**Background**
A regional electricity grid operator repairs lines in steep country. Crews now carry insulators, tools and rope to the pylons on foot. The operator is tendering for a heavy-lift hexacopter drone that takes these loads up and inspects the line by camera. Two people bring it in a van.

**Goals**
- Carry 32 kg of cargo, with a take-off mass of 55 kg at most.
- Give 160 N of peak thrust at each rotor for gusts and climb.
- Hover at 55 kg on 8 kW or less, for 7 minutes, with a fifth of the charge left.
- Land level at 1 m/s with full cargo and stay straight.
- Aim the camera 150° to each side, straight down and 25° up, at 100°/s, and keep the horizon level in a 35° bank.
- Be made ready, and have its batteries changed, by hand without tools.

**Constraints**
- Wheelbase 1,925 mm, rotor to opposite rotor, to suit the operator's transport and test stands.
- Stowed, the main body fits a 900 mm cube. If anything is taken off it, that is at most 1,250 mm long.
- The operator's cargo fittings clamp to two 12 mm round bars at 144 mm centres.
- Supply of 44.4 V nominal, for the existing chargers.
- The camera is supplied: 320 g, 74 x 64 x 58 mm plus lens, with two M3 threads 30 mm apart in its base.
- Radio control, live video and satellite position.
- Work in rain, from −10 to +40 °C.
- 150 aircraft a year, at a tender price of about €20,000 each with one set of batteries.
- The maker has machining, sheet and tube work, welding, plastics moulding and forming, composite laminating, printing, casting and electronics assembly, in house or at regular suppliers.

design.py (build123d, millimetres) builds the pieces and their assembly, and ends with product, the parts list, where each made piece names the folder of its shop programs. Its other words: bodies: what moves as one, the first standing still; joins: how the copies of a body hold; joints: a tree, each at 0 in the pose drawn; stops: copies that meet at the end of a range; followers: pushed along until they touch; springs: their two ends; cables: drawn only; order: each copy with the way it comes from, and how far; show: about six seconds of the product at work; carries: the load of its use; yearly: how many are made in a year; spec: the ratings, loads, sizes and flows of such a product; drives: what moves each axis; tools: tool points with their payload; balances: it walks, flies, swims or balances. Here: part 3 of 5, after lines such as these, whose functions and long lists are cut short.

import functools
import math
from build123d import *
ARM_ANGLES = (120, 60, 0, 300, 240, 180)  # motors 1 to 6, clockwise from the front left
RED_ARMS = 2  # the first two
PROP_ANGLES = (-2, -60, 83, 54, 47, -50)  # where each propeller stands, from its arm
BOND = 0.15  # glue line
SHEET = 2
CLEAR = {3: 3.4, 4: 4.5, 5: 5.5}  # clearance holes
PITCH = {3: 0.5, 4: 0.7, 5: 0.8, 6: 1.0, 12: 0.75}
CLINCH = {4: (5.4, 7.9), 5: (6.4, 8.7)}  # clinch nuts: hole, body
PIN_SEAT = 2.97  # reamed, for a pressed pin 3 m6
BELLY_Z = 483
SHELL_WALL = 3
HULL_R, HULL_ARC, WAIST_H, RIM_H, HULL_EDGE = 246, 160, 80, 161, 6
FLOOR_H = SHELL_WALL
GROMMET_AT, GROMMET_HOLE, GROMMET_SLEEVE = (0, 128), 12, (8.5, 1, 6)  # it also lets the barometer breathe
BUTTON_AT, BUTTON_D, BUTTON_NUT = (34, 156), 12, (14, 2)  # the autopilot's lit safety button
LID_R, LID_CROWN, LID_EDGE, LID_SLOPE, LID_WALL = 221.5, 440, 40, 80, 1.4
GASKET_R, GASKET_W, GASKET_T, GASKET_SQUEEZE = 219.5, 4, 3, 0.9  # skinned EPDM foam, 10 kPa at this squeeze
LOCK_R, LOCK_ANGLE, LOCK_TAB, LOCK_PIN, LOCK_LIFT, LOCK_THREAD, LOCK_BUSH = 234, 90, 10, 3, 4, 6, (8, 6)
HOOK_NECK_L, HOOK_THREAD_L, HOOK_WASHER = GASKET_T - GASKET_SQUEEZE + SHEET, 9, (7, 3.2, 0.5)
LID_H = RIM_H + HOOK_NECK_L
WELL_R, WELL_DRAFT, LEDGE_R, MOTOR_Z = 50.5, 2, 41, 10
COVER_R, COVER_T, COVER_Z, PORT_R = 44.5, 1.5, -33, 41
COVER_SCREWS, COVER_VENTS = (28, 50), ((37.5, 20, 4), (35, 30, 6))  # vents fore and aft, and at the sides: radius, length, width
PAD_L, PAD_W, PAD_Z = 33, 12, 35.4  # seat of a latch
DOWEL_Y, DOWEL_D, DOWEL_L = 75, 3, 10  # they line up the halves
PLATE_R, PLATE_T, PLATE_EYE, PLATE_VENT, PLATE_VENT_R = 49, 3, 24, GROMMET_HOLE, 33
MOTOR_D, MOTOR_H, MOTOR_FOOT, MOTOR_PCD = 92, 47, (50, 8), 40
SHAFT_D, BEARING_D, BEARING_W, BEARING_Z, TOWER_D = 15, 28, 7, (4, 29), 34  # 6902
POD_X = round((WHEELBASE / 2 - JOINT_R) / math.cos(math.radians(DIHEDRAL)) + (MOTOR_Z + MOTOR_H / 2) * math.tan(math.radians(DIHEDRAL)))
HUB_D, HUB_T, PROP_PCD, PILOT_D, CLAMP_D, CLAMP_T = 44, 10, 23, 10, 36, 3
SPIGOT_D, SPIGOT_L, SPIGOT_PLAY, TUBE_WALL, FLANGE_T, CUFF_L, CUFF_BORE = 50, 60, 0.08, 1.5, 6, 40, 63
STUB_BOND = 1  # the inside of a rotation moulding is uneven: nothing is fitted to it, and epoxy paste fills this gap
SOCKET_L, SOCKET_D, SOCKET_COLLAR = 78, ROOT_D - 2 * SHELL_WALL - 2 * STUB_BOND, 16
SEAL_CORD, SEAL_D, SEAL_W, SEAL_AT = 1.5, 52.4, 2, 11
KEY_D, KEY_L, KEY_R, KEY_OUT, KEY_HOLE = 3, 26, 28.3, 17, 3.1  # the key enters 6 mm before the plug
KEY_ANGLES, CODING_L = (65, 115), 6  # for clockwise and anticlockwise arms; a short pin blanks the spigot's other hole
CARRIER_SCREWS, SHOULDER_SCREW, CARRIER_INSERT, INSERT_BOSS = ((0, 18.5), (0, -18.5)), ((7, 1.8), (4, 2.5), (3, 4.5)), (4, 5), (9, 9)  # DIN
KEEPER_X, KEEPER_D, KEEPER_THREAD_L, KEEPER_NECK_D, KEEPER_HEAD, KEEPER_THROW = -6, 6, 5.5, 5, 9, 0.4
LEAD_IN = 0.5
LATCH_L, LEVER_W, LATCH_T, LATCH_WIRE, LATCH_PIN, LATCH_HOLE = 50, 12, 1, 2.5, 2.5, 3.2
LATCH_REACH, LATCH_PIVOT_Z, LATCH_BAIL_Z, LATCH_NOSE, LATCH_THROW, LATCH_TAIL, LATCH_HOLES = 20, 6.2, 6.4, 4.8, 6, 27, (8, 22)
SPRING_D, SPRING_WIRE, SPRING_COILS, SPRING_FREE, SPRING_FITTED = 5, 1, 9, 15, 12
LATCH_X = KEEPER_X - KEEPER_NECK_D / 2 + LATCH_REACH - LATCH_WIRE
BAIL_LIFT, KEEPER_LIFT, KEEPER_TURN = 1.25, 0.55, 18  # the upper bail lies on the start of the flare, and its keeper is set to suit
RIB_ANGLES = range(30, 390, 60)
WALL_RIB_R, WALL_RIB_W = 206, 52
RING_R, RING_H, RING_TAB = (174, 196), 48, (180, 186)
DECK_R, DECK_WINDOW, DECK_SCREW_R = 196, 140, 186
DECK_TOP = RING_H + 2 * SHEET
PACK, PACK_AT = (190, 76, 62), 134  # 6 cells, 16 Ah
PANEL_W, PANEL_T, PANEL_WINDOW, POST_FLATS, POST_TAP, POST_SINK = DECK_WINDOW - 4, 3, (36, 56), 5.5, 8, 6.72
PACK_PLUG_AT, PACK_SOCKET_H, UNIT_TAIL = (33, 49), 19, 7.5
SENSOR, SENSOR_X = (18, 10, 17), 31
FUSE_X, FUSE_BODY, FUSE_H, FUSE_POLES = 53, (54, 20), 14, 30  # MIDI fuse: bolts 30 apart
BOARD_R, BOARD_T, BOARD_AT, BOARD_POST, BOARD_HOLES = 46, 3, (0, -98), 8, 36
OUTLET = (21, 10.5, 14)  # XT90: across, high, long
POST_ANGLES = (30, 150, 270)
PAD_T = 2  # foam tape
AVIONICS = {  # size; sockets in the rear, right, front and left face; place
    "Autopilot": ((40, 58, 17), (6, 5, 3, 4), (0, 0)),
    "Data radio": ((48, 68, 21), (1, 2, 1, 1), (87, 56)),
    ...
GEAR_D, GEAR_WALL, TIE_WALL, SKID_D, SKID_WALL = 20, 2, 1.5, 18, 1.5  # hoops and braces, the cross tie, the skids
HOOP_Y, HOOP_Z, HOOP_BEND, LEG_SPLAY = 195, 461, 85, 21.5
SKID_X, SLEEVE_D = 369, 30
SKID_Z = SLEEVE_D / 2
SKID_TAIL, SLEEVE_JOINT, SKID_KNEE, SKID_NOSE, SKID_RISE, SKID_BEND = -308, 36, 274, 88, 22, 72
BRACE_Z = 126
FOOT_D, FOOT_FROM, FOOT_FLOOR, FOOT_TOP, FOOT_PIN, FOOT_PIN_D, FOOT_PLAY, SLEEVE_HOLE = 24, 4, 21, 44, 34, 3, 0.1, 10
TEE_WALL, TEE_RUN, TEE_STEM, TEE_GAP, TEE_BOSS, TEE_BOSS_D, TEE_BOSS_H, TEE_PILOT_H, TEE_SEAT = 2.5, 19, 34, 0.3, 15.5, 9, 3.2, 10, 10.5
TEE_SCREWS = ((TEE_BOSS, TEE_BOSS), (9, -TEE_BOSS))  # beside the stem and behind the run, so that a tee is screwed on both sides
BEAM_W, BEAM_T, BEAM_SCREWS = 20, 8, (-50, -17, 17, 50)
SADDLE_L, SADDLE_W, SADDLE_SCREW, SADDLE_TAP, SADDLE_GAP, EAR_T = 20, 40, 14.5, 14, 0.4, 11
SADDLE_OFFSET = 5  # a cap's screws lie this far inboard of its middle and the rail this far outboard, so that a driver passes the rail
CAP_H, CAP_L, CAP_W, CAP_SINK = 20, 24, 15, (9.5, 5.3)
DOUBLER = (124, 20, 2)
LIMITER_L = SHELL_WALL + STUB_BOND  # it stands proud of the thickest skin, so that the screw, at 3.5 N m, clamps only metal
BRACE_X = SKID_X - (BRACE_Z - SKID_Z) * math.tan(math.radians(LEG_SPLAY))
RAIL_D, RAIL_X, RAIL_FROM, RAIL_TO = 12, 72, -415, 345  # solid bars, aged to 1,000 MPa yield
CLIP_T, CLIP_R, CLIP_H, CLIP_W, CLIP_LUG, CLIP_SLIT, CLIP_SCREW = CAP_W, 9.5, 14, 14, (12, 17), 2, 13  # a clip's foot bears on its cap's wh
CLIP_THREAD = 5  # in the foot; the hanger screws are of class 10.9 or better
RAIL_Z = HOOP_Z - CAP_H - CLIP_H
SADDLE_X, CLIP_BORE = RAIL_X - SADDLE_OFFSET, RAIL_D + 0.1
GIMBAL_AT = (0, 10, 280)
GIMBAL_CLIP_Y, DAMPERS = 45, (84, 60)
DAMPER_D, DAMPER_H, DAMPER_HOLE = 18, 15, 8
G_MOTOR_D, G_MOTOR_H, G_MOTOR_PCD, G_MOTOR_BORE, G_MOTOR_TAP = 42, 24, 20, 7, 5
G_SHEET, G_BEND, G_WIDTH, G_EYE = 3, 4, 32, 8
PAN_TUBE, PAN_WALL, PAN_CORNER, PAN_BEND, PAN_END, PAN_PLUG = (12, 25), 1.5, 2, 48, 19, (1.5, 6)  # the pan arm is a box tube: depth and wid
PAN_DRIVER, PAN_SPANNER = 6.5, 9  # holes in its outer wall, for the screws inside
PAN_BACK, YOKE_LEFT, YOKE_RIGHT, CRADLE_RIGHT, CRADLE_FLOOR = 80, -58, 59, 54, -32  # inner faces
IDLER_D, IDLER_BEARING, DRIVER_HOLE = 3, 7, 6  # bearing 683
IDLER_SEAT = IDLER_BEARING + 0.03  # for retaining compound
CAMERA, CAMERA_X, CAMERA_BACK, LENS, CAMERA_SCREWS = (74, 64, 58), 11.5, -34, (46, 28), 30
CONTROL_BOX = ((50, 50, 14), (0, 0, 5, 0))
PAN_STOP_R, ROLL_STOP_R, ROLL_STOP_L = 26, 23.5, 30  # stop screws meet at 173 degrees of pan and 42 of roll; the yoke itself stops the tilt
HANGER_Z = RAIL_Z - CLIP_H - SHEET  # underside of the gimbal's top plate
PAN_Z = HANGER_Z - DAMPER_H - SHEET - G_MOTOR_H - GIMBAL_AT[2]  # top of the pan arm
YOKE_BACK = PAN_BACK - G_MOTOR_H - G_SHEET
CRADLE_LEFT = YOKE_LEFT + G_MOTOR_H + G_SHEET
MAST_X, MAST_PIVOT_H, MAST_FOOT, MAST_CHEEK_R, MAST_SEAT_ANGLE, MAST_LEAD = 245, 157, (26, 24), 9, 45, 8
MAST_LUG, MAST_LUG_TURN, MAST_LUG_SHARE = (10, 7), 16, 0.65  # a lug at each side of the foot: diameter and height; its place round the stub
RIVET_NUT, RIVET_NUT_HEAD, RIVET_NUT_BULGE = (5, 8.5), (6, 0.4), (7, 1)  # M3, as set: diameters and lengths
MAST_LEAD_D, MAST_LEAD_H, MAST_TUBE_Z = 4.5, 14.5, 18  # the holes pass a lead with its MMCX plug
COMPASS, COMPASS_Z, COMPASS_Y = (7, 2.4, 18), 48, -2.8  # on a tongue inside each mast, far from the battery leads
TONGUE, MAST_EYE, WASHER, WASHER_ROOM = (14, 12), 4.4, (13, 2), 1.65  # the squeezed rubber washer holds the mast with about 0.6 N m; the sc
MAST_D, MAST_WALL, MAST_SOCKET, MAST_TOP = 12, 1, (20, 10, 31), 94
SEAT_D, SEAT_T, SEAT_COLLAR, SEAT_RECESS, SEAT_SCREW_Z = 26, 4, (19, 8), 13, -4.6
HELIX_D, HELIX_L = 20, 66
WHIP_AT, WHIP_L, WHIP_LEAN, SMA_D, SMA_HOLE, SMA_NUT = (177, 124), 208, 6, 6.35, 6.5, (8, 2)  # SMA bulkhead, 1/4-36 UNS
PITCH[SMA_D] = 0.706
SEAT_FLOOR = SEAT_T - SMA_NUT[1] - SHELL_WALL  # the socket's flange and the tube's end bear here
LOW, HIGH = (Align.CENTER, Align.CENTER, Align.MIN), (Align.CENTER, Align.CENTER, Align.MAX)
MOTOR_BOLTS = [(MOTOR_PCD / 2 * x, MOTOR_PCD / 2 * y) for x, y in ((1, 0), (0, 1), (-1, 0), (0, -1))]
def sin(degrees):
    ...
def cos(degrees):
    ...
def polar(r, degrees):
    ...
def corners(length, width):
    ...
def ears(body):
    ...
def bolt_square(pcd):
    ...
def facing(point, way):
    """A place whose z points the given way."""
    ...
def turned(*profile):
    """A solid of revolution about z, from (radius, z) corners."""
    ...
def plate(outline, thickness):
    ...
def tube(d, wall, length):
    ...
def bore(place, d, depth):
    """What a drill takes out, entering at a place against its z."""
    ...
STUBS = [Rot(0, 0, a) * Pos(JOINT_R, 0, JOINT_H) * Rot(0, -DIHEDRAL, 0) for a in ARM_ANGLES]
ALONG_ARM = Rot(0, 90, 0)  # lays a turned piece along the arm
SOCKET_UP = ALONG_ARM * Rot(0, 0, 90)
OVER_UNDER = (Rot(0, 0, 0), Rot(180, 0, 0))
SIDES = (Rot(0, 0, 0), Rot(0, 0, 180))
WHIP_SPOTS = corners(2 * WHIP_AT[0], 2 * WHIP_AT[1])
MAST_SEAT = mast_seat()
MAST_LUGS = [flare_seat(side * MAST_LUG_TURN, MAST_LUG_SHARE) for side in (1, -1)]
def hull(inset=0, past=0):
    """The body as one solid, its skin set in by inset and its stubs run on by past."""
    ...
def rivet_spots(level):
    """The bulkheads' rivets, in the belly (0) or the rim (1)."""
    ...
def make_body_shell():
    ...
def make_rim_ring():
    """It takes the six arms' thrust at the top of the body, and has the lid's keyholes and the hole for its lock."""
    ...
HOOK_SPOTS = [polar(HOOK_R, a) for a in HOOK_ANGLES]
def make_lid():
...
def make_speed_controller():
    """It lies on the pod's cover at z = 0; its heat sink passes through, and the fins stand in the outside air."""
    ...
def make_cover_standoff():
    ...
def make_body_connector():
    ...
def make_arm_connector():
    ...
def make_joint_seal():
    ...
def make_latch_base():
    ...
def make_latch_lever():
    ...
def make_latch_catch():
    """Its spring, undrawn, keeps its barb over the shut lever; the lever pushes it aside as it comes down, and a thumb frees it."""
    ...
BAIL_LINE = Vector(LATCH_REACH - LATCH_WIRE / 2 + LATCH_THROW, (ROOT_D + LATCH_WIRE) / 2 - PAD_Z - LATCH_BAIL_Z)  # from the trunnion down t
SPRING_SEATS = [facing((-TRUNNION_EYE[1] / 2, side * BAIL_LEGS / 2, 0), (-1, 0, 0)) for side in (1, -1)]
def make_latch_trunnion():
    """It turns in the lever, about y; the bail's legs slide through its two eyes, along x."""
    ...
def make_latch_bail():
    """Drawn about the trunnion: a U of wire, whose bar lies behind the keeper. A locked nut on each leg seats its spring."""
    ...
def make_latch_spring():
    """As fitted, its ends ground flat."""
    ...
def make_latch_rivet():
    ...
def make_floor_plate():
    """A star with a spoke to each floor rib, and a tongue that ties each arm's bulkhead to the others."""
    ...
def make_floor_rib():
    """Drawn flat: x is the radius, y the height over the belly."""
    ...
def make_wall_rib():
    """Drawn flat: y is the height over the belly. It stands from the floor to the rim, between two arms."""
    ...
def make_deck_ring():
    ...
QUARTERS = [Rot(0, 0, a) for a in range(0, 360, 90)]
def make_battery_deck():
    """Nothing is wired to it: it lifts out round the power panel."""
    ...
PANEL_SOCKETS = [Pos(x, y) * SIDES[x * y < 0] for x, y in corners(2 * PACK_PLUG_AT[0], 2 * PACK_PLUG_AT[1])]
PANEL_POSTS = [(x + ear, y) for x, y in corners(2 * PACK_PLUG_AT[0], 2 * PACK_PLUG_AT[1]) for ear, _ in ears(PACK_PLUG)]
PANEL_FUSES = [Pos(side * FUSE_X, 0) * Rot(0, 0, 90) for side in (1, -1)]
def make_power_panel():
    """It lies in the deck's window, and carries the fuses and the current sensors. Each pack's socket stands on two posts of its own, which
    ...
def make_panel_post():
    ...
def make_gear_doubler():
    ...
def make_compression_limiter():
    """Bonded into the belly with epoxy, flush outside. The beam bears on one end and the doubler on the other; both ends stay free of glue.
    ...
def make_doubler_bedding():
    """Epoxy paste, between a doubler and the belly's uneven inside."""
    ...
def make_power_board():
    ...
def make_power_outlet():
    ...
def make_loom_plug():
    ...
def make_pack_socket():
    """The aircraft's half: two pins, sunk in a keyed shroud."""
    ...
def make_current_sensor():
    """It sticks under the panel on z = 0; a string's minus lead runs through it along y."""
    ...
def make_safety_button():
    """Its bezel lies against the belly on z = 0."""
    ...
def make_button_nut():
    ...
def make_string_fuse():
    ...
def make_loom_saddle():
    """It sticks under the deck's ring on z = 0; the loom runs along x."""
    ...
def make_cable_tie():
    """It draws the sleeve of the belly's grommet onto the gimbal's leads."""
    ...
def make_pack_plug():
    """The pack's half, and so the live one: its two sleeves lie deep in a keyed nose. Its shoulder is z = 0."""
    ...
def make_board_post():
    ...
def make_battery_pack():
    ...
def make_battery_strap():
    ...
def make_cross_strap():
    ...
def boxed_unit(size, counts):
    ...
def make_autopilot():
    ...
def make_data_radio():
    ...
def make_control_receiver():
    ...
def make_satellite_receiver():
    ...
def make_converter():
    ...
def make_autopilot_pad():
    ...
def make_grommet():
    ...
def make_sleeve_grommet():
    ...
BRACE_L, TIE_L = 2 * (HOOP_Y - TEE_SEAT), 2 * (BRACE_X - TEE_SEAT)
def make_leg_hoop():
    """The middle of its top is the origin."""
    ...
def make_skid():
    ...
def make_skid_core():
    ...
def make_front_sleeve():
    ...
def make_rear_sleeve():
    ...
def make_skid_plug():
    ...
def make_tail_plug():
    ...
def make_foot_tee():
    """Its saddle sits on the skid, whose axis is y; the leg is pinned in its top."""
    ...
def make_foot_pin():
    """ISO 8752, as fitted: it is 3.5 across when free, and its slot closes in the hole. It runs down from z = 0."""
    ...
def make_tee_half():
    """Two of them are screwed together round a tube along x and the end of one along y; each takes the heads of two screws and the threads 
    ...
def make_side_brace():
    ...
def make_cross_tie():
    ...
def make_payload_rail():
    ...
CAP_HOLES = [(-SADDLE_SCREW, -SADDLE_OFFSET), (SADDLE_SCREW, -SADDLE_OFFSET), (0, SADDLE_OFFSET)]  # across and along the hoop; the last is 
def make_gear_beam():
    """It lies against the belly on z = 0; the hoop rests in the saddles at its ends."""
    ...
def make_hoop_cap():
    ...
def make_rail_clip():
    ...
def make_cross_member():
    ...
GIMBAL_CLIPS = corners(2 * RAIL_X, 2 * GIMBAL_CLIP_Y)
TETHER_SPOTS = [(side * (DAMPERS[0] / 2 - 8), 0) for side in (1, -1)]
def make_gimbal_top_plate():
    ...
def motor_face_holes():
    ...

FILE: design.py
def make_gimbal_hanging_plate():
    with BuildSketch() as outline:
        RectangleRounded(DAMPERS[0] + DAMPER_D + 2, DAMPERS[1] + DAMPER_D + 2, DAMPER_D / 2 + 1)
        add(motor_face_holes(), mode=Mode.SUBTRACT)
        for spots, d in ((corners(*DAMPERS), DAMPER_HOLE), (TETHER_SPOTS, 3), ([(0, PAN_STOP_R)], CLEAR[3])):
            with Locations(*spots):
                Circle(d / 2, mode=Mode.SUBTRACT)
    return plate(outline.sketch, SHEET)


def make_damper():
    """A hollow rubber ball with a groove at each end for the plates."""
    neck, lip, half = DAMPER_HOLE / 2, DAMPER_HOLE / 2 + 2, DAMPER_H / 2
    with BuildPart() as damper:
        with BuildSketch(Plane.XZ):
            with BuildLine():
                for side in (1, -1):
                    Polyline([(r, side * z) for r, z in ((lip, half), (neck, half), (neck, half + SHEET), (lip, half + SHEET), (lip - 1, half + SHEET + 2), (neck - 1.5, half + SHEET + 2), (neck - 1.5, half - 2))])
                ThreePointArc((lip, half), (DAMPER_D / 2, 0), (lip, -half))
                ThreePointArc((neck - 1.5, half - 2), (DAMPER_D / 2 - 2, 0), (neck - 1.5, 2 - half))
            make_face()
        revolve(axis=Axis.Z)
    return damper.part


def make_gimbal_motor_base():
    """With the angle sensor in its foot and the bearing tower on top."""
    r = G_MOTOR_D / 2
    with BuildPart() as base:
        add(turned((5.05, 0), (r, 0), (r, 7), (8, 7), (8, 17.5), (5.05, 17.5)))
        with Locations(*bolt_square(G_MOTOR_PCD)):
            Cylinder(3 / 2, G_MOTOR_TAP, align=LOW, mode=Mode.SUBTRACT)  # M3
    return base.part


def make_gimbal_motor_stator():
    with BuildPart() as stator:
        with BuildSketch(Plane.XY.offset(9)):
            add(stator_sketch(35, 16, 12, 4.5, 10))
        extrude(amount=8)
    return stator.part


def make_gimbal_motor_bell():
    r, under = G_MOTOR_D / 2, G_MOTOR_H - G_MOTOR_TAP - 1
    with BuildPart() as bell:
        add(turned((G_MOTOR_BORE / 2, 0.5), (5, 0.5), (5, under), (r - 2.7, under), (r - 2.7, 7.5), (r, 7.5), (r, G_MOTOR_H - 2), (r - 2, G_MOTOR_H), (G_MOTOR_BORE / 2, G_MOTOR_H)))
        with Locations(*[(x, y, G_MOTOR_H) for x, y in bolt_square(G_MOTOR_PCD)]):
            Hole(3 / 2, G_MOTOR_TAP)  # M3
    return bell.part


def bent_strip(*line):
    """A strip bent square at each corner of its middle line, which lies in the xy plane; both ends are round about the line's ends."""
    ways = [(Vector(line[k]) - Vector(line[j])).normalized() for k, j in ((0, 1), (-1, -2))]
    with BuildPart(mode=Mode.PRIVATE) as strip:
        with BuildLine() as path:
            FilletPolyline(*line, radius=G_BEND + G_SHEET / 2)
        with BuildSketch(Plane(line[0], x_dir=(0, 0, 1), z_dir=ways[0])):
            Rectangle(G_WIDTH, G_SHEET)
        sweep(path=path.wire())
        with Locations(*[facing(end, way.cross(Vector(0, 0, 1))) for end, way in zip((line[0], line[-1]), ways)]):
            Cylinder(G_WIDTH / 2, G_SHEET)
    return strip.part


def motor_face(point, way):
    """The holes for a motor in a strip, at a point of its middle line."""
    return extrude(Plane(point, x_dir=(0, 0, 1), z_dir=way) * motor_face_holes(), amount=G_SHEET, both=True, mode=Mode.PRIVATE)


HALF = G_SHEET / 2
PAN_LINE = ((PAN_END, PAN_Z - PAN_TUBE[0] / 2), (-PAN_BACK - PAN_TUBE[0] / 2, PAN_Z - PAN_TUBE[0] / 2), (-PAN_BACK - PAN_TUBE[0] / 2, -PAN_END))
YOKE_LINE = ((YOKE_LEFT - HALF, 0), (YOKE_LEFT - HALF, -YOKE_BACK - HALF), (YOKE_RIGHT + HALF, -YOKE_BACK - HALF), (YOKE_RIGHT + HALF, 0))
CRADLE_LINE = ((CRADLE_LEFT - HALF, 0), (CRADLE_LEFT - HALF, CRADLE_FLOOR - HALF), (CRADLE_RIGHT + HALF, CRADLE_FLOOR - HALF), (CRADLE_RIGHT + HALF, 0))
CAMERA_HOLES = (CAMERA_X - CAMERA_SCREWS / 2, CAMERA_X + CAMERA_SCREWS / 2)
PAN_ARM_STOPS = [facing((-PAN_STOP_R, PAN_Z - PAN_WALL, 0), (0, -1, 0)), facing((-PAN_BACK - PAN_WALL, ROLL_STOP_R, 0), (-1, 0, 0))]  # heads of the stop screws
PAN_ARM_SEATS = [Plane(seat, x_dir=(0, 0, 1), z_dir=way).location for seat, way in (((0, PAN_Z - PAN_WALL, 0), (0, -1, 0)), ((-PAN_BACK - PAN_WALL, 0, 0), (-1, 0, 0)))]  # inside the motors' wall
PAN_ARM_ENDS = [Plane(end, x_dir=across, z_dir=way).location for end, across, way in ((PAN_LINE[0], (0, 1, 0), (1, 0, 0)), (PAN_LINE[-1], (1, 0, 0), (0, -1, 0)))]


def pan_arm_holes():
    """Each place lies inside the motors' wall: the hole through that wall, and the one through the outer wall. The last two are tapped M3."""
    holes = [(seat, G_EYE, G_EYE) for seat in PAN_ARM_SEATS] + [(seat * Pos(x, y), CLEAR[3], PAN_DRIVER) for seat in PAN_ARM_SEATS for x, y in bolt_square(G_MOTOR_PCD)]
    return holes + [(stop, 3, d) for stop, d in zip(PAN_ARM_STOPS, (PAN_DRIVER, PAN_SPANNER))]


def make_pan_arm():
    """A closed section, stiff in bending and in twist, so that the camera's first mode lies above its stabilising loop."""
    with BuildPart() as arm:
        with BuildLine() as path:
            FilletPolyline(*PAN_LINE, radius=PAN_BEND)
        with BuildSketch(Plane(PAN_ARM_ENDS[0])):
            RectangleRounded(*PAN_TUBE, PAN_CORNER)
            RectangleRounded(*[side - 2 * PAN_WALL for side in PAN_TUBE], PAN_CORNER - PAN_WALL, mode=Mode.SUBTRACT)
        sweep(path=path.wire())
        for place, inner, outer in pan_arm_holes():
            add([bore(place, inner, PAN_WALL), bore(place * Pos(0, 0, PAN_TUBE[0] - PAN_WALL), outer, PAN_WALL)], mode=Mode.SUBTRACT)
    return arm.part


def make_pan_arm_plug():
    """Its cap lies on the tube's end at z = 0."""
    inside = [side - 2 * PAN_WALL for side in PAN_TUBE]
    with BuildPart() as plug:
        with BuildSketch():
            RectangleRounded(*PAN_TUBE, PAN_CORNER)
        extrude(amount=PAN_PLUG[0])
        chamfer(plug.faces().sort_by(Axis.Z)[-1].edges(), LEAD_IN)
        with BuildSketch():
            RectangleRounded(inside[0] + 0.04, inside[1] + 0.04, 1)  # squeezed into the tube
            RectangleRounded(inside[0] - 2.4, inside[1] - 2.4, 0.5, mode=Mode.SUBTRACT)
        extrude(amount=-PAN_PLUG[1])
    return plug.part


def make_roll_stop_screw():
    """ISO 4017 M3, threaded up to its head."""
    with BuildPart() as screw:
        with BuildSketch():
            RegularPolygon(5.5 / 2, 6, major_radius=False)
        extrude(amount=2)
        Cylinder(3 / 2, ROLL_STOP_L, align=HIGH)
        chamfer(screw.edges().sort_by(Axis.Z)[0], 0.35)
    return screw.part


def make_roll_yoke():
    with BuildPart() as yoke:
        add(bent_strip(*YOKE_LINE))
        add([motor_face(YOKE_LINE[0], (1, 0, 0)), motor_face((0, YOKE_LINE[1][1]), (0, 1, 0))], mode=Mode.SUBTRACT)
        add(bore(facing((YOKE_RIGHT + G_SHEET, 0, 0), (1, 0, 0)), IDLER_SEAT, G_SHEET), mode=Mode.SUBTRACT)
    return yoke.part


def make_camera_cradle():
    """The holes round the idler pin let a driver through to the tilt motor's screws."""
    with BuildPart() as cradle:
        add(bent_strip(*CRADLE_LINE))
        add(motor_face(CRADLE_LINE[0], (1, 0, 0)), mode=Mode.SUBTRACT)
        add([bore(facing((CRADLE_RIGHT + G_SHEET, y, z), (1, 0, 0)), DRIVER_HOLE, G_SHEET) for y, z in bolt_square(G_MOTOR_PCD)], mode=Mode.SUBTRACT)
        add(bore(facing((CRADLE_RIGHT + G_SHEET, 0, 0), (1, 0, 0)), PIN_SEAT, G_SHEET), mode=Mode.SUBTRACT)
        add([bore(facing((x, CRADLE_FLOOR, 0), (0, 1, 0)), CLEAR[3], G_SHEET) for x in CAMERA_HOLES], mode=Mode.SUBTRACT)
    return cradle.part


def make_cable_bush(depth):
    """It lines a motor's eye through the arm's whole depth; its flange lies on z = 0."""
    r, eye = 1.03 * G_EYE / 2, G_EYE / 2 - 0.7
    return turned((eye + 0.4, 0.6), (r + 1, 0.6), (r + 1, 0), (r, 0), (r, 0.2 - depth), (eye, 0.2 - depth), (eye, 0.2))


def make_idler_inner_ring():
    return bearing_rings(IDLER_D, IDLER_BEARING, G_SHEET)[0]


def make_idler_outer_ring():
    return bearing_rings(IDLER_D, IDLER_BEARING, G_SHEET)[1]


def make_camera():
    """It stands on z = 0 and looks along +y."""
    front = CAMERA_BACK + CAMERA[1]
    with BuildPart() as camera:
        with Locations((0, CAMERA_BACK, 0)):
            Box(*CAMERA, align=(Align.CENTER, Align.MIN, Align.MIN))
        fillet(camera.edges(), 5)
        with Locations(facing((0, front, CAMERA[2] / 2), (0, 1, 0))):
            r, out = LENS[0] / 2, LENS[1]
            add(turned((0, 0), (r - 2, 0), (r - 2, 6), (r, 6), (r, out), (r - 2, out), (r - 4, out - 4), (0, out - 4)))
        with GridLocations(CAMERA_SCREWS, 1, 2, 1):
            Cylinder(3 / 2, 7, align=LOW, mode=Mode.SUBTRACT)  # M3
    return camera.part


def make_gimbal_controller():
    return boxed_unit(*CONTROL_BOX)


# ---------------------------------------------------------------- masts and aerials

MAST_PIVOT = Pos(MAST_X, 0, MAST_PIVOT_H)


def make_mast_foot():
    """Drawn about the mast's pivot; its sole follows the shell, and two screws hold it from outside. The fork's back stops the mast upright, its floor stops it folded. Sealant closes the lead's hole."""
    seat, back, lobe = MAST_PIVOT.inverse() * MAST_SEAT, -MAST_FOOT[0] / 2, MAST_FOOT[0] / 2 + 4
    lugs, (lug_d, lug_h) = [MAST_PIVOT.inverse() * lug for lug in MAST_LUGS], MAST_LUG
    with BuildPart() as foot:
        with BuildSketch(Plane.XZ) as side:
            Polygon((back, MAST_CHEEK_R), (back, -30), (-back, -55), (lobe, -55), (lobe, -14), (MAST_CHEEK_R, -11), (MAST_CHEEK_R, MAST_CHEEK_R), align=None)
            fillet(side.vertices().group_by(Axis.Y)[-1].sort_by(Axis.X)[-1], MAST_CHEEK_R - 0.1)
        extrude(amount=MAST_FOOT[1] / 2, both=True)
        for lug in lugs:  # each runs in to the middle of the foot
            inward = Plane(lug).to_local_coords(Vector(lug.position.X, 0, lug.position.Z))
            with BuildSketch(Plane(lug).offset(lug_h)):
                SlotCenterPoint((inward.X / 4, inward.Y / 4), (0, 0), lug_d)
            extrude(amount=-2 * lug_h)
        with Locations(MAST_PIVOT.inverse()):
            add(hull(), mode=Mode.SUBTRACT)
        with Locations((-TONGUE[0] / 2, -TONGUE[1] / 2, -TONGUE[0] / 2)):
            Box(MAST_FOOT[0], TONGUE[1] + WASHER_ROOM, MAST_FOOT[0], align=(Align.MIN,) * 3, mode=Mode.SUBTRACT)
        with Locations(Rot(90, 0, 0)):
            Cylinder(MAST_EYE / 2, 2 * MAST_FOOT[1], mode=Mode.SUBTRACT)
        add(bore(seat * Pos(MAST_LEAD, 0, 25), MAST_LEAD_D, 27), mode=Mode.SUBTRACT)
        for lug in lugs:  # for the screw, and for the rivet nut's head
            add([bore(lug * Pos(0, 0, lug_h), CLEAR[3] + 0.2, 2 * lug_h), bore(lug * Pos(0, 0, RIVET_NUT_HEAD[1] + 0.4), RIVET_NUT_HEAD[0] + 0.8, lug_h)], mode=Mode.SUBTRACT)
    return foot.part


def make_rivet_nut():
    """As set in the shell, whose outside is z = 0; its thread lies behind the bulge."""
    (d, length), (head, high), (bulge, thick), grip = RIVET_NUT, RIVET_NUT_HEAD, RIVET_NUT_BULGE, SHELL_WALL + 0.1
    r = d / 2 - 0.03
    return turned((r - 0.5, high), (head / 2, high), (head / 2, 0.05), (r, 0.05), (r, -grip), (bulge / 2, -grip), (bulge / 2, -grip - thick), (r, -grip - thick), (r, -length), (3 / 2, -length),
                  (3 / 2, -grip - thick), (r - 0.5, -grip))


def make_mast_knuckle():
    d, start, end = MAST_SOCKET
    with BuildPart() as knuckle:
        with BuildSketch(Plane.XZ):
            Circle(TONGUE[0] / 2)
            Rectangle(TONGUE[0], start + 1, align=(Align.CENTER, Align.MIN))
        extrude(amount=TONGUE[1] / 2, both=True)
        with Locations((0, 0, start)):
            Cylinder(d / 2, end - start, align=LOW)
        with Locations((0, 0, end)):
            Hole(MAST_D / 2 + 0.2, end - MAST_TUBE_Z)
            Hole(MAST_D / 2 - MAST_WALL, end - start - 1.5)
        with Locations(Rot(90, 0, 0)):
            Cylinder(MAST_EYE / 2, 2 * d, mode=Mode.SUBTRACT)
        add(bore(facing((0, d / 2, MAST_LEAD_H), (0, 1, 0)), MAST_LEAD_D + 0.5, d / 2), mode=Mode.SUBTRACT)  # the leads come out here
        with BuildSketch(Plane.XY.offset(start + 1)):  # the tongue for the compass
            Circle(MAST_D / 2 - MAST_WALL - 0.2)
            with Locations((0, COMPASS_Y)):
                Rectangle(MAST_D, MAST_D, align=(Align.CENTER, Align.MIN), mode=Mode.SUBTRACT)
        extrude(amount=COMPASS_Z + COMPASS[2] - start - 1)
    return knuckle.part


def make_compass():
    with BuildPart() as compass:
        Box(*COMPASS, align=(Align.CENTER, Align.MIN, Align.MIN))
    return compass.part


def make_mast_washer():
    return tube(WASHER[0], (WASHER[0] - MAST_EYE) / 2, WASHER[1])


MAST_L = MAST_TOP - SEAT_T + SEAT_FLOOR - MAST_TUBE_Z
MAST_HOLE = (facing((0, MAST_D / 2, MAST_L - SEAT_FLOOR + SEAT_SCREW_Z), (0, 1, 0)), 3.1, 2 * MAST_WALL)  # for the tip of the seat's screw


def make_mast_tube():
    with BuildPart() as mast:
        add(tube(MAST_D, MAST_WALL, MAST_L))
        add(bore(*MAST_HOLE), mode=Mode.SUBTRACT)
    return mast.part


def seat_profile():
    (collar, deep), seat, ledge = SEAT_COLLAR, MAST_D / 2 + 0.05, SEAT_T - SMA_NUT[1]
    return [(SMA_HOLE / 2, ledge), (SEAT_RECESS / 2, ledge), (SEAT_RECESS / 2, SEAT_T), (SEAT_D / 2 - LEAD_IN, SEAT_T), (SEAT_D / 2, SEAT_T - LEAD_IN), (SEAT_D / 2, 0), (collar / 2, 0),
            (collar / 2, LEAD_IN - deep), (collar / 2 - LEAD_IN, -deep), (seat + LEAD_IN, -deep), (seat, LEAD_IN - deep), (seat, SEAT_FLOOR), (SMA_HOLE / 2, SEAT_FLOOR)]


def make_aerial_seat():
    """It carries an SMA bulkhead socket, and a screw pins it to the tube, so that socket and lead can be changed."""
    with BuildPart() as seat:
        add(turned(*seat_profile()))
        add(bore(facing((0, SEAT_COLLAR[0] / 2, SEAT_SCREW_Z), (0, 1, 0)), 3, SEAT_COLLAR[0] / 2), mode=Mode.SUBTRACT)  # M3
    return seat.part


def make_satellite_aerial():
    with BuildPart() as aerial:
        Cylinder(HELIX_D / 2, HELIX_L, align=LOW)
        fillet(aerial.edges().sort_by(Axis.Z)[-1], 3)
        Cylinder(SMA_D / 2, 9, align=LOW, mode=Mode.SUBTRACT)
    return aerial.part


def make_aerial_socket():
    """Its flange lies on the floor at z = 0."""
    with BuildPart() as socket:
        with BuildSketch():
            RegularPolygon(SMA_NUT[0] / 2, 6, major_radius=False, rotation=30)
        extrude(amount=SMA_NUT[1])
        Cylinder(2, 8, align=LOW)
        Cylinder(SMA_D / 2, SHELL_WALL + 9, align=HIGH)
    return socket.part


def panel_nut(d, flats, high):
    with BuildPart(mode=Mode.PRIVATE) as nut:
        with BuildSketch():
            RegularPolygon(flats / 2, 6, major_radius=False)
            Circle(d / 2, mode=Mode.SUBTRACT)
        extrude(amount=-high)
    return nut.part


def make_aerial_nut():
    return panel_nut(SMA_D, *SMA_NUT)


def whip(lean):
    """It screws onto its socket against z = 0, and is set at its knuckle."""
    knuckle = 24
    with BuildPart(mode=Mode.PRIVATE) as aerial:
        Cylinder(5, knuckle - 2, align=HIGH)
        with Locations((0, 0, -knuckle)):
            Sphere(5.5)
            with Locations(Rot(0, -lean, 0)):
                add(turned((0, 0), (4.6, 0), (4.6, -80), (3, -130), (2, knuckle + 1 - WHIP_L), (1.2, knuckle - WHIP_L), (0, knuckle - WHIP_L)))
        Cylinder(SMA_D / 2, 9, align=HIGH, mode=Mode.SUBTRACT)
    return aerial.part


def make_front_whip():
    return whip(0)


def make_rear_whip():
    return whip(WHIP_LEAN)


# ---------------------------------------------------------------- fasteners


@functools.cache
def make_screw(standard, d, length):
    """ISO 4762 socket cap, ISO 7380 button head or tapping screw; the head bears on z = 0."""
    head, high, key = {"ISO4762": {3: (5.5, 3, 2.5), 4: (7, 4, 3), 5: (8.5, 5, 4)}, "ISO7380": {3: (5.7, 1.65, 2), 4: (7.6, 2.2, 2.5), 5: (9.5, 2.75, 3)}, "TAPPING": {3.5: (6.6, 2.9, 2.5)}}[standard][d]
    with BuildPart(mode=Mode.PRIVATE) as screw:
        with BuildSketch(Plane.XZ):
            with BuildLine():
                rim = high - 0.1 * d if standard == "ISO4762" else 0.15 * high
                crown = (head / 2 - 0.1 * d if standard == "ISO4762" else 0.62 * key, high)
                Polyline(crown, (0, high), (0, -length), (0.38 * d, -length), (d / 2, 0.12 * d - length), (d / 2, 0), (head / 2, 0), (head / 2, rim))
                if standard == "ISO4762":
                    Line((head / 2, rim), crown)
                else:
                    RadiusArc((head / 2, rim), crown, -0.62 * head)
            make_face()
        revolve(axis=Axis.Z)
        with BuildSketch(Plane.XY.offset(high)):
            RegularPolygon(key / 2, 6, major_radius=False)
        extrude(amount=-0.55 * high, mode=Mode.SUBTRACT)
    return screw.part


def make_post_screw():
    """ISO 10642, countersunk; the top of its head is z = 0."""
    (standard, d, length), head, key = SCREWS["Post screw"], POST_SINK, 2
    with BuildPart() as screw:
        add(turned((0, 0), (head / 2, 0), (d / 2, (d - head) / 2), (d / 2, 0.12 * d - length), (0.38 * d, -length), (0, -length)))
        with BuildSketch():
            RegularPolygon(key / 2, 6, major_radius=False)
        extrude(amount=-1.1, mode=Mode.SUBTRACT)
    return screw.part


@functools.cache
def make_nut(d):
    """ISO 10511, with its nylon collar."""
    flats, high, over = {3: (5.5, 2.4, 4), 4: (7, 3.2, 5)}[d]
    with BuildPart(mode=Mode.PRIVATE) as nut:
        with BuildSketch():
            RegularPolygon(flats / 2, 6, major_radius=False)
        extrude(amount=high)
        Cylinder(0.46 * flats, over, align=LOW)
        Hole(d / 2, over)
    return nut.part


def make_clinch_nut(d):
    shank, body = CLINCH[d]
    return turned((d / 2, -0.9), (shank / 2, -0.9), (shank / 2, 0), (body / 2, 0), (body / 2, 2), (d / 2, 2))


def make_dowel(d, length):
    return turned((0, 0), (0.4 * d, 0), (d / 2, 0.1 * d), (d / 2, length - 0.1 * d), (0.4 * d, length), (0, length))


# ---------------------------------------------------------------- where everything stands

BODY = Pos(0, 0, BELLY_Z)
UPSIDE_DOWN = Rot(180, 0, 0)
ROOTS = [BODY * stub for stub in STUBS]
PODS = [root * Pos(POD_X, 0, 0) for root in ROOTS]
MOTORS = [pod * Pos(0, 0, MOTOR_Z) for pod in PODS]
ROTORS = [motor * Rot(0, 0, a) for motor, a in zip(MOTORS, PROP_ANGLES)]
PROPS = [rotor * Pos(0, 0, MOTOR_H) for rotor in ROTORS]
BODY_CARRIER, ARM_CARRIER = [SOCKET_UP * Pos(0, 0, -length) for length in (SOCKET_L, SPIGOT_L)]
LATCHES = [root * flip * Pos(LATCH_X, 0, PAD_Z) * Rot(0, 0, 180) for root in ROOTS for flip in OVER_UNDER]
BAIL_PIVOT = Pos(-LATCH_THROW, 0, LATCH_BAIL_Z)
BAILS = [latch * BAIL_PIVOT * Rot(0, math.degrees(math.atan2(-BAIL_LINE.Y, BAIL_LINE.X)) - (0 if n % 2 else BAIL_LIFT), 0) for n, latch in enumerate(LATCHES)]
KEEPERS = [root * flip * Pos(KEEPER_X, 0, SOCKET_D / 2) * (Pos() if n else Pos(0, 0, KEEPER_LIFT) * Rot(0, 0, KEEPER_TURN)) for root in ROOTS for n, flip in enumerate(OVER_UNDER)]
KEYS, CODINGS = [[root * ALONG_ARM * Pos(*KEY_SPOTS[(k + other) % 2], 0) for k, root in enumerate(ROOTS)] for other in (0, 1)]
LID = BODY * Pos(0, 0, LID_H)
LOCK = LID * Pos(*polar(LOCK_R, LOCK_ANGLE), LOCK_BUSH[1])
HOOKS = [LID * Pos(x, y, 0) for x, y in HOOK_SPOTS]
FLOOR = BODY * Pos(0, 0, FLOOR_H + SHEET)
BOARD = FLOOR * Pos(*BOARD_AT, BOARD_POST)
OUTLETS = [BOARD * Rot(0, 0, a) * Pos(BOARD_R - OUTLET[2], 0, BOARD_T) for a in ARM_ANGLES]
DECK = BODY * Pos(0, 0, DECK_TOP)
PACKS = [DECK * turn * Pos(0, PACK_AT, 0) for turn in QUARTERS]
PACK_SOCKETS, FUSES = [[DECK * place for place in places] for places in (PANEL_SOCKETS, PANEL_FUSES)]
SENSORS = [DECK * Pos(side * SENSOR_X, 0, -PANEL_T) for side in (1, -1)]
LONG_LOOMS = [a for a in ARM_ANGLES if sin(a) > -0.5]  # the rear arms lie close to their outlets
UNITS = {name: FLOOR * Pos(*at, PAD_T if name == "Autopilot" else 0) for name, (size, counts, at) in AVIONICS.items()}
HOOPS = [Pos(0, side * HOOP_Y, HOOP_Z) for side in (1, -1)]
BEAMS = [Pos(0, side * HOOP_Y, BELLY_Z) * UPSIDE_DOWN for side in (1, -1)]
SADDLES = [hoop * side * Pos(SADDLE_X, 0, 0) for hoop in HOOPS for side in SIDES]
SKIDS = [Pos(side * SKID_X, 0, SKID_Z) * Rot(0, -side * LEG_SPLAY, 0) for side in (1, -1)]
FEET = [skid * Pos(0, side * HOOP_Y, 0) for skid in SKIDS for side in (1, -1)]
NOSE = Pos(0, SKID_KNEE, 0) * Rot(SKID_RISE, 0, 0) * Pos(0, SKID_NOSE, 0) * Rot(-90, 0, 0)
TEES = [Plane((x * BRACE_X, y * HOOP_Y, BRACE_Z), x_dir=(y * sin(LEG_SPLAY), 0, -x * y * cos(LEG_SPLAY)), z_dir=(-x * cos(LEG_SPLAY), 0, -sin(LEG_SPLAY))).location for x in (1, -1) for y in (1, -1)]
TEES += [Plane((x * BRACE_X, 0, BRACE_Z), x_dir=(0, x, 0), z_dir=(0, 0, 1)).location for x in (1, -1)]
TEE_HALVES = [tee * Rot(0, a, 0) for tee in TEES for a in (0, 180)]
GIMBAL = Pos(*GIMBAL_AT)
HANGER = Pos(GIMBAL_AT[0], GIMBAL_AT[1], HANGER_Z)
CLIPS = [saddle * Pos(SADDLE_OFFSET, 0, RAIL_Z - HOOP_Z) * Rot(90, 0, 0) for saddle in SADDLES]
CLIPS += [Pos(x, GIMBAL_AT[1] + y, RAIL_Z) * SIDES[x < 0] * Rot(-90, 0, 0) for x, y in GIMBAL_CLIPS]
G_MOTORS = [GIMBAL * Pos(0, 0, PAN_Z + G_MOTOR_H) * UPSIDE_DOWN, GIMBAL * Pos(0, -PAN_BACK, 0) * Rot(-90, 0, 0), GIMBAL * Pos(YOKE_LEFT, 0, 0) * Rot(0, 90, 0)]
G_SCREWS = [motor * Pos(x, y, -under) * UPSIDE_DOWN for motor, under in zip(G_MOTORS, (SHEET, PAN_WALL, G_SHEET)) for x, y in bolt_square(G_MOTOR_PCD)]
G_SCREWS += [motor * Pos(x, y, G_MOTOR_H + over) for motor, over in zip(G_MOTORS, (PAN_WALL, G_SHEET, G_SHEET)) for x, y in bolt_square(G_MOTOR_PCD)]
EYES = [motor * face for motor, under, over in zip(G_MOTORS, (SHEET, PAN_TUBE[0], G_SHEET), (PAN_TUBE[0], G_SHEET, G_SHEET))
        for face in (Pos(0, 0, -under) * UPSIDE_DOWN, Pos(0, 0, G_MOTOR_H + over))][1:]
IDLER = GIMBAL * Pos(YOKE_RIGHT, 0, 0) * Rot(0, 90, 0)
PAN_ARM = GIMBAL * Rot(90, 90, 0)
PAN_STOP = HANGER * Pos(0, PAN_STOP_R, -DAMPER_H)
MASTS = [BODY * side * MAST_PIVOT for side in SIDES]
SEATS = [mast * Pos(0, 0, MAST_TOP - SEAT_T) for mast in MASTS]
WHIPS = [BODY * Pos(x, y, 0) * Rot(0, 0, math.degrees(math.atan2(y, x))) for x, y in WHIP_SPOTS]
SCREWS = {  # standard, diameter, length; every screw that enters metal is set with medium thread locker
    "Motor screw": ("ISO4762", 4, 10), "Propeller screw": ("ISO4762", 4, 20), "Cover screw": ("ISO7380", 3, 6), "Board screw": ("ISO7380", 3, 8), "Deck screw": ("ISO7380", 4, 8),
    "Beam screw": ("ISO7380", 5, 20), "Cap screw": ("ISO4762", 4, 20), "Hanger screw": ("ISO4762", CLIP_THREAD, 12), "Pinch screw": ("ISO4762", 3, 12), "Skid screw": ("ISO7380", 5, 30),
    "Tee screw": ("TAPPING", 3.5, 13), "Gimbal clip screw": ("ISO7380", CLIP_THREAD, 8), "Gimbal motor screw": ("ISO7380", 3, 6), "Camera screw": ("ISO7380", 3, 8), "Mast pivot screw": ("ISO7380", 4, 30),
    "Mast foot screw": ("ISO7380", 3, 16), "Fuse screw": ("ISO7380", 3, 6), "Panel screw": ("ISO7380", 3, 12), "Post screw": ("ISO10642", 3, 12), "Pan stop screw": ("ISO4762", 3, 20), "Seat screw": ("ISO7380", 3, 5),
}


def placed(piece, places):
    return [place * piece for place in places]


def each(places, *offsets):
    return [place * offset for place in places for offset in offsets]


def at(spots, z=0, turn=Rot(0, 0, 0)):
    return [Pos(x, y, z) * turn for x, y in spots]


def screws(name, places):
    return placed(make_screw(*SCREWS[name]), places)


if __name__ == "__main__":
    arm_top, arm_bottom, converter = make_arm_top(), make_arm_bottom(), make_converter()
    assembly = Compound(children=[
        BODY * make_body_shell(),  # Body shell-1
        BODY * Pos(0, 0, RIM_H) * make_rim_ring(),  # Rim ring-1
        *placed(make_rim_rivet(), each([BODY], *at(rivet_spots(1), RIM_H + SHEET))),  # Rim rivet
        *placed(make_belly_rivet(), each([BODY], *at(rivet_spots(0), 0, UPSIDE_DOWN))),  # Belly rivet
        *placed(make_socket(), each(ROOTS, ALONG_ARM)),  # Socket
        *placed(make_socket_bulkhead(), each(ROOTS, SOCKET_UP)),  # Socket bulkhead
        *placed(make_socket_bedding(), each(ROOTS, ALONG_ARM)),  # Socket bedding
        *placed(make_foot_bedding(), [BODY * Rot(0, 0, a) * Pos(0, 0, RIM_H - SHELL_WALL - STUB_BOND) for a in ARM_ANGLES]),  # Foot bedding
        *placed(make_dowel(KEY_D, KEY_L), each(KEYS, Pos(0, 0, KEY_OUT - KEY_L))),  # Key pin
        *placed(make_latch_keeper(), KEEPERS),  # Latch keeper
        *placed(make_floating_carrier(), each(ROOTS, BODY_CARRIER)),  # Floating carrier
        *placed(make_body_connector(), each(ROOTS, BODY_CARRIER * Pos(0, 0, SHEET))),  # Body connector
        *placed(make_carrier_insert(), each(ROOTS, *[BODY_CARRIER * spot for spot in at(CARRIER_SCREWS)])),  # Carrier insert
        *placed(make_carrier_screw(), each(ROOTS, *[BODY_CARRIER * spot for spot in at(CARRIER_SCREWS)])),  # Carrier screw
        *placed(make_joint_seal(), each(ROOTS, ALONG_ARM * Pos(0, 0, -SEAL_AT - SEAL_W / 2))),  # Joint seal
        *placed(arm_top, ROOTS[:RED_ARMS]),  # Red arm top

        *placed(arm_bottom, ROOTS[:RED_ARMS]),  # Red arm bottom
        *placed(arm_top, ROOTS[RED_ARMS:]),  # White arm top
        *placed(arm_bottom, ROOTS[RED_ARMS:]),  # White arm bottom
        *placed(make_dowel(DOWEL_D, DOWEL_L), each(PODS, *at([(0, DOWEL_Y), (0, -DOWEL_Y)], -DOWEL_L / 2))),  # Pod dowel
        *placed(make_spigot(), each(ROOTS, ALONG_ARM)),  # Spigot
        *placed(make_dowel(KEY_D, CODING_L), CODINGS),  # Coding pin
        *placed(make_arm_spar(), each(ROOTS, ALONG_ARM * Pos(0, 0, FLANGE_T))),  # Arm spar
        *placed(make_plug_carrier(), each(ROOTS, ARM_CARRIER)),  # Plug carrier
        *placed(make_arm_connector(), each(ROOTS, ARM_CARRIER * UPSIDE_DOWN)),  # Arm connector
        *placed(make_latch_base(), LATCHES),  # Latch base
        *placed(make_latch_lever(), LATCHES),  # Latch lever
        *placed(make_latch_bail(), BAILS),  # Latch bail
        *placed(make_latch_trunnion(), BAILS),  # Latch trunnion
        *placed(make_latch_spring(), each(BAILS, *SPRING_SEATS)),  # Latch spring
        *placed(make_latch_catch(), LATCHES),  # Latch catch
        *placed(make_latch_rivet(), each(LATCHES, *[Pos(-x, 0, LATCH_T) for x in LATCH_HOLES])),  # Latch rivet
        *placed(make_motor_plate(), each(MOTORS, Pos(0, 0, -PLATE_T))),  # Motor plate
        *placed(make_grommet(), each(MOTORS, Pos(PLATE_VENT_R, 0, 0))),  # Pod grommet
        *placed(make_motor_base(), MOTORS),  # Motor base
        *placed(make_motor_stator(), MOTORS),  # Motor stator
        *placed(make_motor_winding(), MOTORS),  # Motor winding
        *placed(make_motor_outer_ring(), each(MOTORS, *[Pos(0, 0, z) for z in BEARING_Z])),  # Motor bearing outer ring
        *placed(make_motor_inner_ring(), each(ROTORS, *[Pos(0, 0, z) for z in BEARING_Z])),  # Motor bearing inner ring
        *placed(make_motor_bell(), ROTORS),  # Motor bell
        *placed(make_motor_magnets(), ROTORS),  # Motor magnets
        *screws("Motor screw", each(MOTORS, *at(MOTOR_BOLTS, -PLATE_T, UPSIDE_DOWN))),  # Motor screw
        *placed(make_right_propeller(), PROPS[0::2]),  # Right propeller
        *placed(make_left_propeller(), PROPS[1::2]),  # Left propeller
        *placed(make_prop_clamp(), each(PROPS, Pos(0, 0, HUB_T))),  # Propeller clamp
        *screws("Propeller screw", each(PROPS, *at(bolt_square(PROP_PCD), HUB_T + CLAMP_T))),  # Propeller screw
        *placed(make_cover_standoff(), each(MOTORS, *at(corners(*COVER_SCREWS), -PLATE_T))),  # Cover standoff
        *placed(make_speed_controller(), each(PODS, Pos(0, 0, COVER_Z))),  # Speed controller
        *placed(make_pod_cover(), each(PODS, Pos(0, 0, COVER_Z - COVER_T))),  # Pod cover
        *screws("Cover screw", each(PODS, *at(corners(*COVER_SCREWS), COVER_Z - COVER_T, UPSIDE_DOWN))),  # Cover screw
        LID * Pos(0, 0, SHEET + BOND) * make_lid(),  # Lid-1
        LID * make_lid_ring(),  # Lid ring-1
        LID * Pos(0, 0, -GASKET_T) * make_lid_gasket(),  # Lid gasket-1
        *placed(make_lid_hook(), each(HOOKS, UPSIDE_DOWN)),  # Lid hook
        *placed(make_hook_washer(), each(HOOKS, Pos(0, 0, SHEET + BOND + LID_WALL))),  # Hook washer
        *placed(make_nut(3), each(HOOKS, Pos(0, 0, SHEET + BOND + LID_WALL + HOOK_WASHER[2]))),  # Hook nut
        LOCK * Pos(0, 0, -LOCK_BUSH[1]) * make_lock_bush(),  # Lock bush-1
        LOCK * make_lock_body(),  # Lock body-1
        LOCK * make_lock_pin(),  # Lock pin-1
        FLOOR * Pos(0, 0, -SHEET) * make_floor_plate(),  # Floor plate-1
        *placed(make_floor_rib(), [BODY * Rot(0, 0, a) * Rot(90, 0, 0) * Pos(0, 0, -SHEET / 2) for a in RIB_ANGLES]),  # Floor rib
        *placed(make_wall_rib(), [BODY * Rot(0, 0, a + 90) * Rot(90, 0, 0) * Pos(0, 0, WALL_RIB_R) for a in RIB_ANGLES]),  # Wall rib
        BODY * Pos(0, 0, RING_H) * make_deck_ring(),  # Deck ring-1
        *placed(make_clinch_nut(4), each([BODY], *at(bolt_square(2 * DECK_SCREW_R), RING_H, UPSIDE_DOWN))),  # Deck nut
        *placed(make_loom_saddle(), [BODY * Rot(0, 0, a) * Pos(RING_R[0] + 5, 0, RING_H) for a in LONG_LOOMS]),  # Loom saddle
        DECK * Pos(0, 0, -SHEET) * make_battery_deck(),  # Battery deck-1
        *screws("Deck screw", each([DECK], *at(bolt_square(2 * DECK_SCREW_R)))),  # Deck screw
        *placed(make_battery_pack(), PACKS),  # Battery pack
        *placed(make_battery_strap(), PACKS),  # Battery strap
        *placed(make_cross_strap(), each(PACKS, Rot(0, 0, 90))),  # Cross strap
        DECK * Pos(0, 0, -PANEL_T) * make_power_panel(),  # Power panel-1
        *placed(make_panel_post(), each([FLOOR], *at(PANEL_POSTS))),  # Panel post
        *screws("Panel screw", each([DECK], *at(PANEL_POSTS))),  # Panel screw
        *placed(make_post_screw(), each([BODY], *at(PANEL_POSTS, 0, UPSIDE_DOWN))),  # Post screw
        *placed(make_current_sensor(), SENSORS),  # Current sensor
        *placed(make_pack_socket(), PACK_SOCKETS),  # Pack socket
        *placed(make_pack_plug(), each(PACK_SOCKETS, Pos(0, 0, PACK_SOCKET_H))),  # Pack plug
        *placed(make_string_fuse(), FUSES),  # String fuse
        *screws("Fuse screw", each(FUSES, *at(ears(FUSE_BODY)))),  # Fuse screw
        BOARD * make_power_board(),  # Power board-1
        *placed(make_board_post(), each([BOARD], *at([polar(BOARD_HOLES, a) for a in POST_ANGLES], -BOARD_POST))),  # Board post
        *screws("Board screw", each([BOARD], *at([polar(BOARD_HOLES, a) for a in POST_ANGLES], BOARD_T))),  # Board screw
        *placed(make_power_outlet(), OUTLETS),  # Power outlet
        *placed(make_loom_plug(), each(OUTLETS, Pos(OUTLET[2], 0, 0))),  # Loom plug
        UNITS["Autopilot"] * Pos(0, 0, -PAD_T) * make_autopilot_pad(),  # Autopilot pad-1
        UNITS["Autopilot"] * make_autopilot(),  # Autopilot-1
        UNITS["Data radio"] * make_data_radio(),  # Data radio-1
        UNITS["Control receiver"] * make_control_receiver(),  # Control receiver-1
        UNITS["Satellite receiver"] * make_satellite_receiver(),  # Satellite receiver-1
        UNITS["Converter 5 V"] * converter,  # Converter 5 V-1
        UNITS["Converter 12 V"] * converter,  # Converter 12 V-1
        BODY * Pos(*GROMMET_AT, FLOOR_H) * make_sleeve_grommet(),  # Grommet-1
        BODY * Pos(*GROMMET_AT, FLOOR_H + 2.5) * make_cable_tie(),  # Cable tie-1
        BODY * Pos(*BUTTON_AT, 0) * make_safety_button(),  # Safety button-1
        BODY * Pos(*BUTTON_AT, FLOOR_H + BUTTON_NUT[1]) * make_button_nut(),  # Button nut-1
        *placed(make_compression_limiter(), each(BEAMS, *at([(x, 0) for x in BEAM_SCREWS], -LIMITER_L))),  # Compression limiter
        *placed(make_doubler_bedding(), each(BEAMS, Pos(0, 0, -LIMITER_L))),  # Doubler bedding
        *placed(make_gear_doubler(), each(BEAMS, Pos(0, 0, -LIMITER_L - DOUBLER[2]))),  # Gear doubler
        *placed(make_clinch_nut(5), each(BEAMS, *at([(x, 0) for x in BEAM_SCREWS], -LIMITER_L - DOUBLER[2], UPSIDE_DOWN))),  # Clinch nut
        *placed(make_gear_beam(), BEAMS),  # Gear beam
        *screws("Beam screw", each(BEAMS, *at([(x, 0) for x in BEAM_SCREWS], BEAM_T))),  # Beam screw
        *placed(make_leg_hoop(), HOOPS),  # Leg hoop
        *placed(make_hoop_cap(), each(SADDLES, Rot(90, 90, 0))),  # Hoop cap
        *screws("Cap screw", each(SADDLES, *at([(along, across) for across, along in CAP_HOLES[:2]], -SADDLE_GAP - EAR_T, UPSIDE_DOWN))),  # Cap screw
        *screws("Hanger screw", each(SADDLES, Pos(SADDLE_OFFSET, 0, -GEAR_D / 2 - CAP_SINK[1]))),  # Hanger screw
        *placed(make_skid(), SKIDS),  # Skid
        *placed(make_skid_core(), each(FEET, Rot(-90, 0, 0))),  # Skid core
        *placed(make_front_sleeve(), SKIDS),  # Front sleeve
        *placed(make_rear_sleeve(), SKIDS),  # Rear sleeve
        *placed(make_skid_plug(), each(SKIDS, NOSE)),  # Nose plug
        *placed(make_tail_plug(), each(SKIDS, facing((0, SKID_TAIL, 0), (0, -1, 0)))),  # Tail plug
        *placed(make_foot_tee(), FEET),  # Foot tee
        *placed(make_foot_pin(), each(FEET, Pos(0, -FOOT_D / 2, FOOT_PIN) * Rot(90, 0, 0))),  # Foot pin
        *screws("Skid screw", each(FEET, Pos(0, 0, -SKID_D / 2) * UPSIDE_DOWN)),  # Skid screw
        *placed(make_side_brace(), [Pos(x * BRACE_X, -BRACE_L / 2, BRACE_Z) * Rot(0, -x * LEG_SPLAY, 0) * Rot(-90, 0, 0) for x in (1, -1)]),  # Side brace
        Pos(-TIE_L / 2, 0, BRACE_Z) * Rot(0, 90, 0) * make_cross_tie(),  # Cross tie-1
        *placed(make_tee_half(), TEE_HALVES),  # Tee half
        *screws("Tee screw", each(TEE_HALVES, *at(TEE_SCREWS, TEE_BOSS_H))),  # Tee screw
        *placed(make_payload_rail(), [facing((x * RAIL_X, RAIL_FROM, RAIL_Z), (0, 1, 0)) for x in (1, -1)]),  # Payload rail
        *placed(make_rail_clip(), CLIPS),  # Rail clip
        *screws("Pinch screw", each(CLIPS, Pos(CLIP_LUG[0] / 2, -CLIP_SCREW, 0) * Rot(0, 90, 0))),  # Pinch screw
        *placed(make_cross_member(), [side * Pos(0, -HOOP_Y - CLIP_T / 2, RAIL_Z) * Rot(90, 0, 0) for side in SIDES]),  # Cross member
        HANGER * make_gimbal_top_plate(),  # Gimbal top plate-1
        *screws("Gimbal clip screw", each([HANGER], *at(GIMBAL_CLIPS, 0, UPSIDE_DOWN))),  # Gimbal clip screw
        HANGER * Pos(0, 0, SHEET) * make_gimbal_controller(),  # Gimbal controller-1
        *placed(make_damper(), each([HANGER], *at(corners(*DAMPERS), -DAMPER_H / 2))),  # Damper
        HANGER * Pos(0, 0, -DAMPER_H - SHEET) * make_gimbal_hanging_plate(),  # Gimbal hanging plate-1
        *placed(make_gimbal_motor_base(), G_MOTORS),  # Gimbal motor base
        *placed(make_gimbal_motor_stator(), G_MOTORS),  # Gimbal motor stator
        *placed(make_gimbal_motor_bell(), G_MOTORS),  # Gimbal motor bell
        *screws("Gimbal motor screw", G_SCREWS),  # Gimbal motor screw
        PAN_ARM * make_pan_arm(),  # Pan arm-1
        *placed(make_pan_arm_plug(), each([PAN_ARM], *PAN_ARM_ENDS)),  # Pan arm plug
        *screws("Pan stop screw", [PAN_STOP, PAN_ARM * PAN_ARM_STOPS[0]]),  # Pan stop screw
        PAN_STOP * Pos(0, 0, -SHEET) * UPSIDE_DOWN * make_nut(3),  # Pan stop nut-1
        PAN_ARM * PAN_ARM_STOPS[1] * make_roll_stop_screw(),  # Roll stop screw-1
        GIMBAL * make_roll_yoke(),  # Roll yoke-1
        GIMBAL * Rot(90, 0, 0) * make_camera_cradle(),  # Camera cradle-1
        *placed(make_cable_bush(PAN_TUBE[0]), EYES[:2]),  # Long cable bush
        *placed(make_cable_bush(G_SHEET), EYES[2:]),  # Cable bush
        IDLER * make_idler_outer_ring(),  # Idler outer ring-1
        IDLER * make_idler_inner_ring(),  # Idler inner ring-1
        IDLER * Pos(0, 0, CRADLE_RIGHT - YOKE_RIGHT) * make_dowel(IDLER_D, 8),  # Idler pin-1
        GIMBAL * Pos(CAMERA_X, 0, CRADLE_FLOOR) * make_camera(),  # Camera-1
        *screws("Camera screw", each([GIMBAL], *at([(x, 0) for x in CAMERA_HOLES], CRADLE_FLOOR - G_SHEET, UPSIDE_DOWN))),  # Camera screw
        *placed(make_mast_foot(), MASTS),  # Mast foot
        *placed(make_rivet_nut(), each([BODY * side for side in SIDES], *MAST_LUGS)),  # Rivet nut
        *screws("Mast foot screw", each([BODY * side for side in SIDES], *[lug * Pos(0, 0, MAST_LUG[1]) for lug in MAST_LUGS])),  # Mast foot screw
        *placed(make_mast_knuckle(), MASTS),  # Mast knuckle
        *placed(make_mast_washer(), each(MASTS, Pos(0, (TONGUE[1] + WASHER_ROOM - WASHER[1]) / 2, 0) * Rot(-90, 0, 0))),  # Mast washer
        *screws("Mast pivot screw", each(MASTS, Pos(0, -MAST_FOOT[1] / 2, 0) * Rot(90, 0, 0))),  # Mast pivot screw
        *placed(make_nut(4), each(MASTS, Pos(0, MAST_FOOT[1] / 2, 0) * Rot(-90, 0, 0))),  # Mast nut
        *placed(make_mast_tube(), each(MASTS, Pos(0, 0, MAST_TUBE_Z))),  # Mast tube
        *placed(make_compass(), each(MASTS, Pos(0, COMPASS_Y, COMPASS_Z))),  # Compass
        *placed(make_aerial_seat(), SEATS),  # Aerial seat
        *screws("Seat screw", each(SEATS, facing((0, SEAT_COLLAR[0] / 2, SEAT_SCREW_Z), (0, 1, 0)))),  # Seat screw
        *placed(make_satellite_aerial(), each(MASTS, Pos(0, 0, MAST_TOP))),  # Satellite aerial
        *placed(make_aerial_socket(), each(WHIPS, Pos(0, 0, FLOOR_H)) + each(SEATS, Pos(0, 0, SEAT_FLOOR) * UPSIDE_DOWN)),  # Aerial socket
        *placed(make_aerial_nut(), WHIPS + each(SEATS, Pos(0, 0, SEAT_T))),  # Aerial nut
        *placed(make_front_whip(), each(WHIPS[:2], Pos(0, 0, -SMA_NUT[1]))),  # Front whip
        *placed(make_rear_whip(), each(WHIPS[2:], Pos(0, 0, -SMA_NUT[1]))),  # Rear whip
    ])


# ---------------------------------------------------------------- the product

ARMS = range(len(ARM_ANGLES))
UP, DOWN, AHEAD, ASTERN, RIGHT, LEFT = [0, 0, 1], [0, 0, -1], [0, 1, 0], [0, -1, 0], [1, 0, 0], [-1, 0, 0]


def copies(name, count=1, k=0):
    """The names of the k-th set of count copies."""
    return [f"{name}-{k * count + n + 1}" for n in range(count)]


def copy(name, k=0):
    return f"{name}-{k + 1}"


def point(place, *xyz):
    return [round(v, 3) for v in (place * Pos(*xyz or (0, 0, 0))).position]


def way(place, xyz):
    return [round(v, 6) for v in (place * Pos(*xyz)).position - place.position]


def made(folder, material, finish, **more):
    return {"folder": folder, "material": material, "finish": finish, **more}


def bought(name, material, finish, grams, **more):
    return {"bought": name, "material": material, "finish": finish, "grams": grams, **more}


def thread(d, start, end, male=False):
    return {"male": male, "d": d, "pitch": PITCH[d], "from": list(start), "to": list(end)}


def tapped(d, spots, z0, z1):
    return [thread(d, (x, y, z0), (x, y, z1)) for x, y in spots]


def arm_half_name(k, which):
    return copy(f"Red arm {which}", k) if k < RED_ARMS else copy(f"White arm {which}", k - RED_ARMS)


def propeller_name(k):
    return copy(("Right propeller", "Left propeller")[k % 2], k // 2)


ALUMINIUM, STRONG_ALUMINIUM, BENT_SHEET, LAMINATE = "aluminium 6061-T6", "aluminium 7075-T6", "aluminium 5052-H32", "phenolic laminate"
WHITE, RED, CARBON, BLACK, BRIGHT = "#eef0f0 paint", "#b02c3a paint", "#26282b plastic", "#2b2d31 anodised", "aluminium"
MOTOR = "brushless outrunner motor 8024, 100 KV, 44.4 V, 80 A peak, with centrifugal fan"
G_MOTOR = "gimbal motor 3508, hollow shaft, ball bearings, magnetic angle sensor, 12 V 1 A"
LATCH = f"over-centre draw latch 50 x 22, with sprung safety catch and a wire bail on two compression springs {SPRING_WIRE} x {SPRING_D}, {SPRING_FREE} free and {SPRING_FITTED} fitted, black stainless steel, 300 N"
PLUNGER = "spring index plunger M6, pin 3, stroke 4, with knob"

PIECES = {
    "Body shell": made("body_shell", "PA6", WHITE),
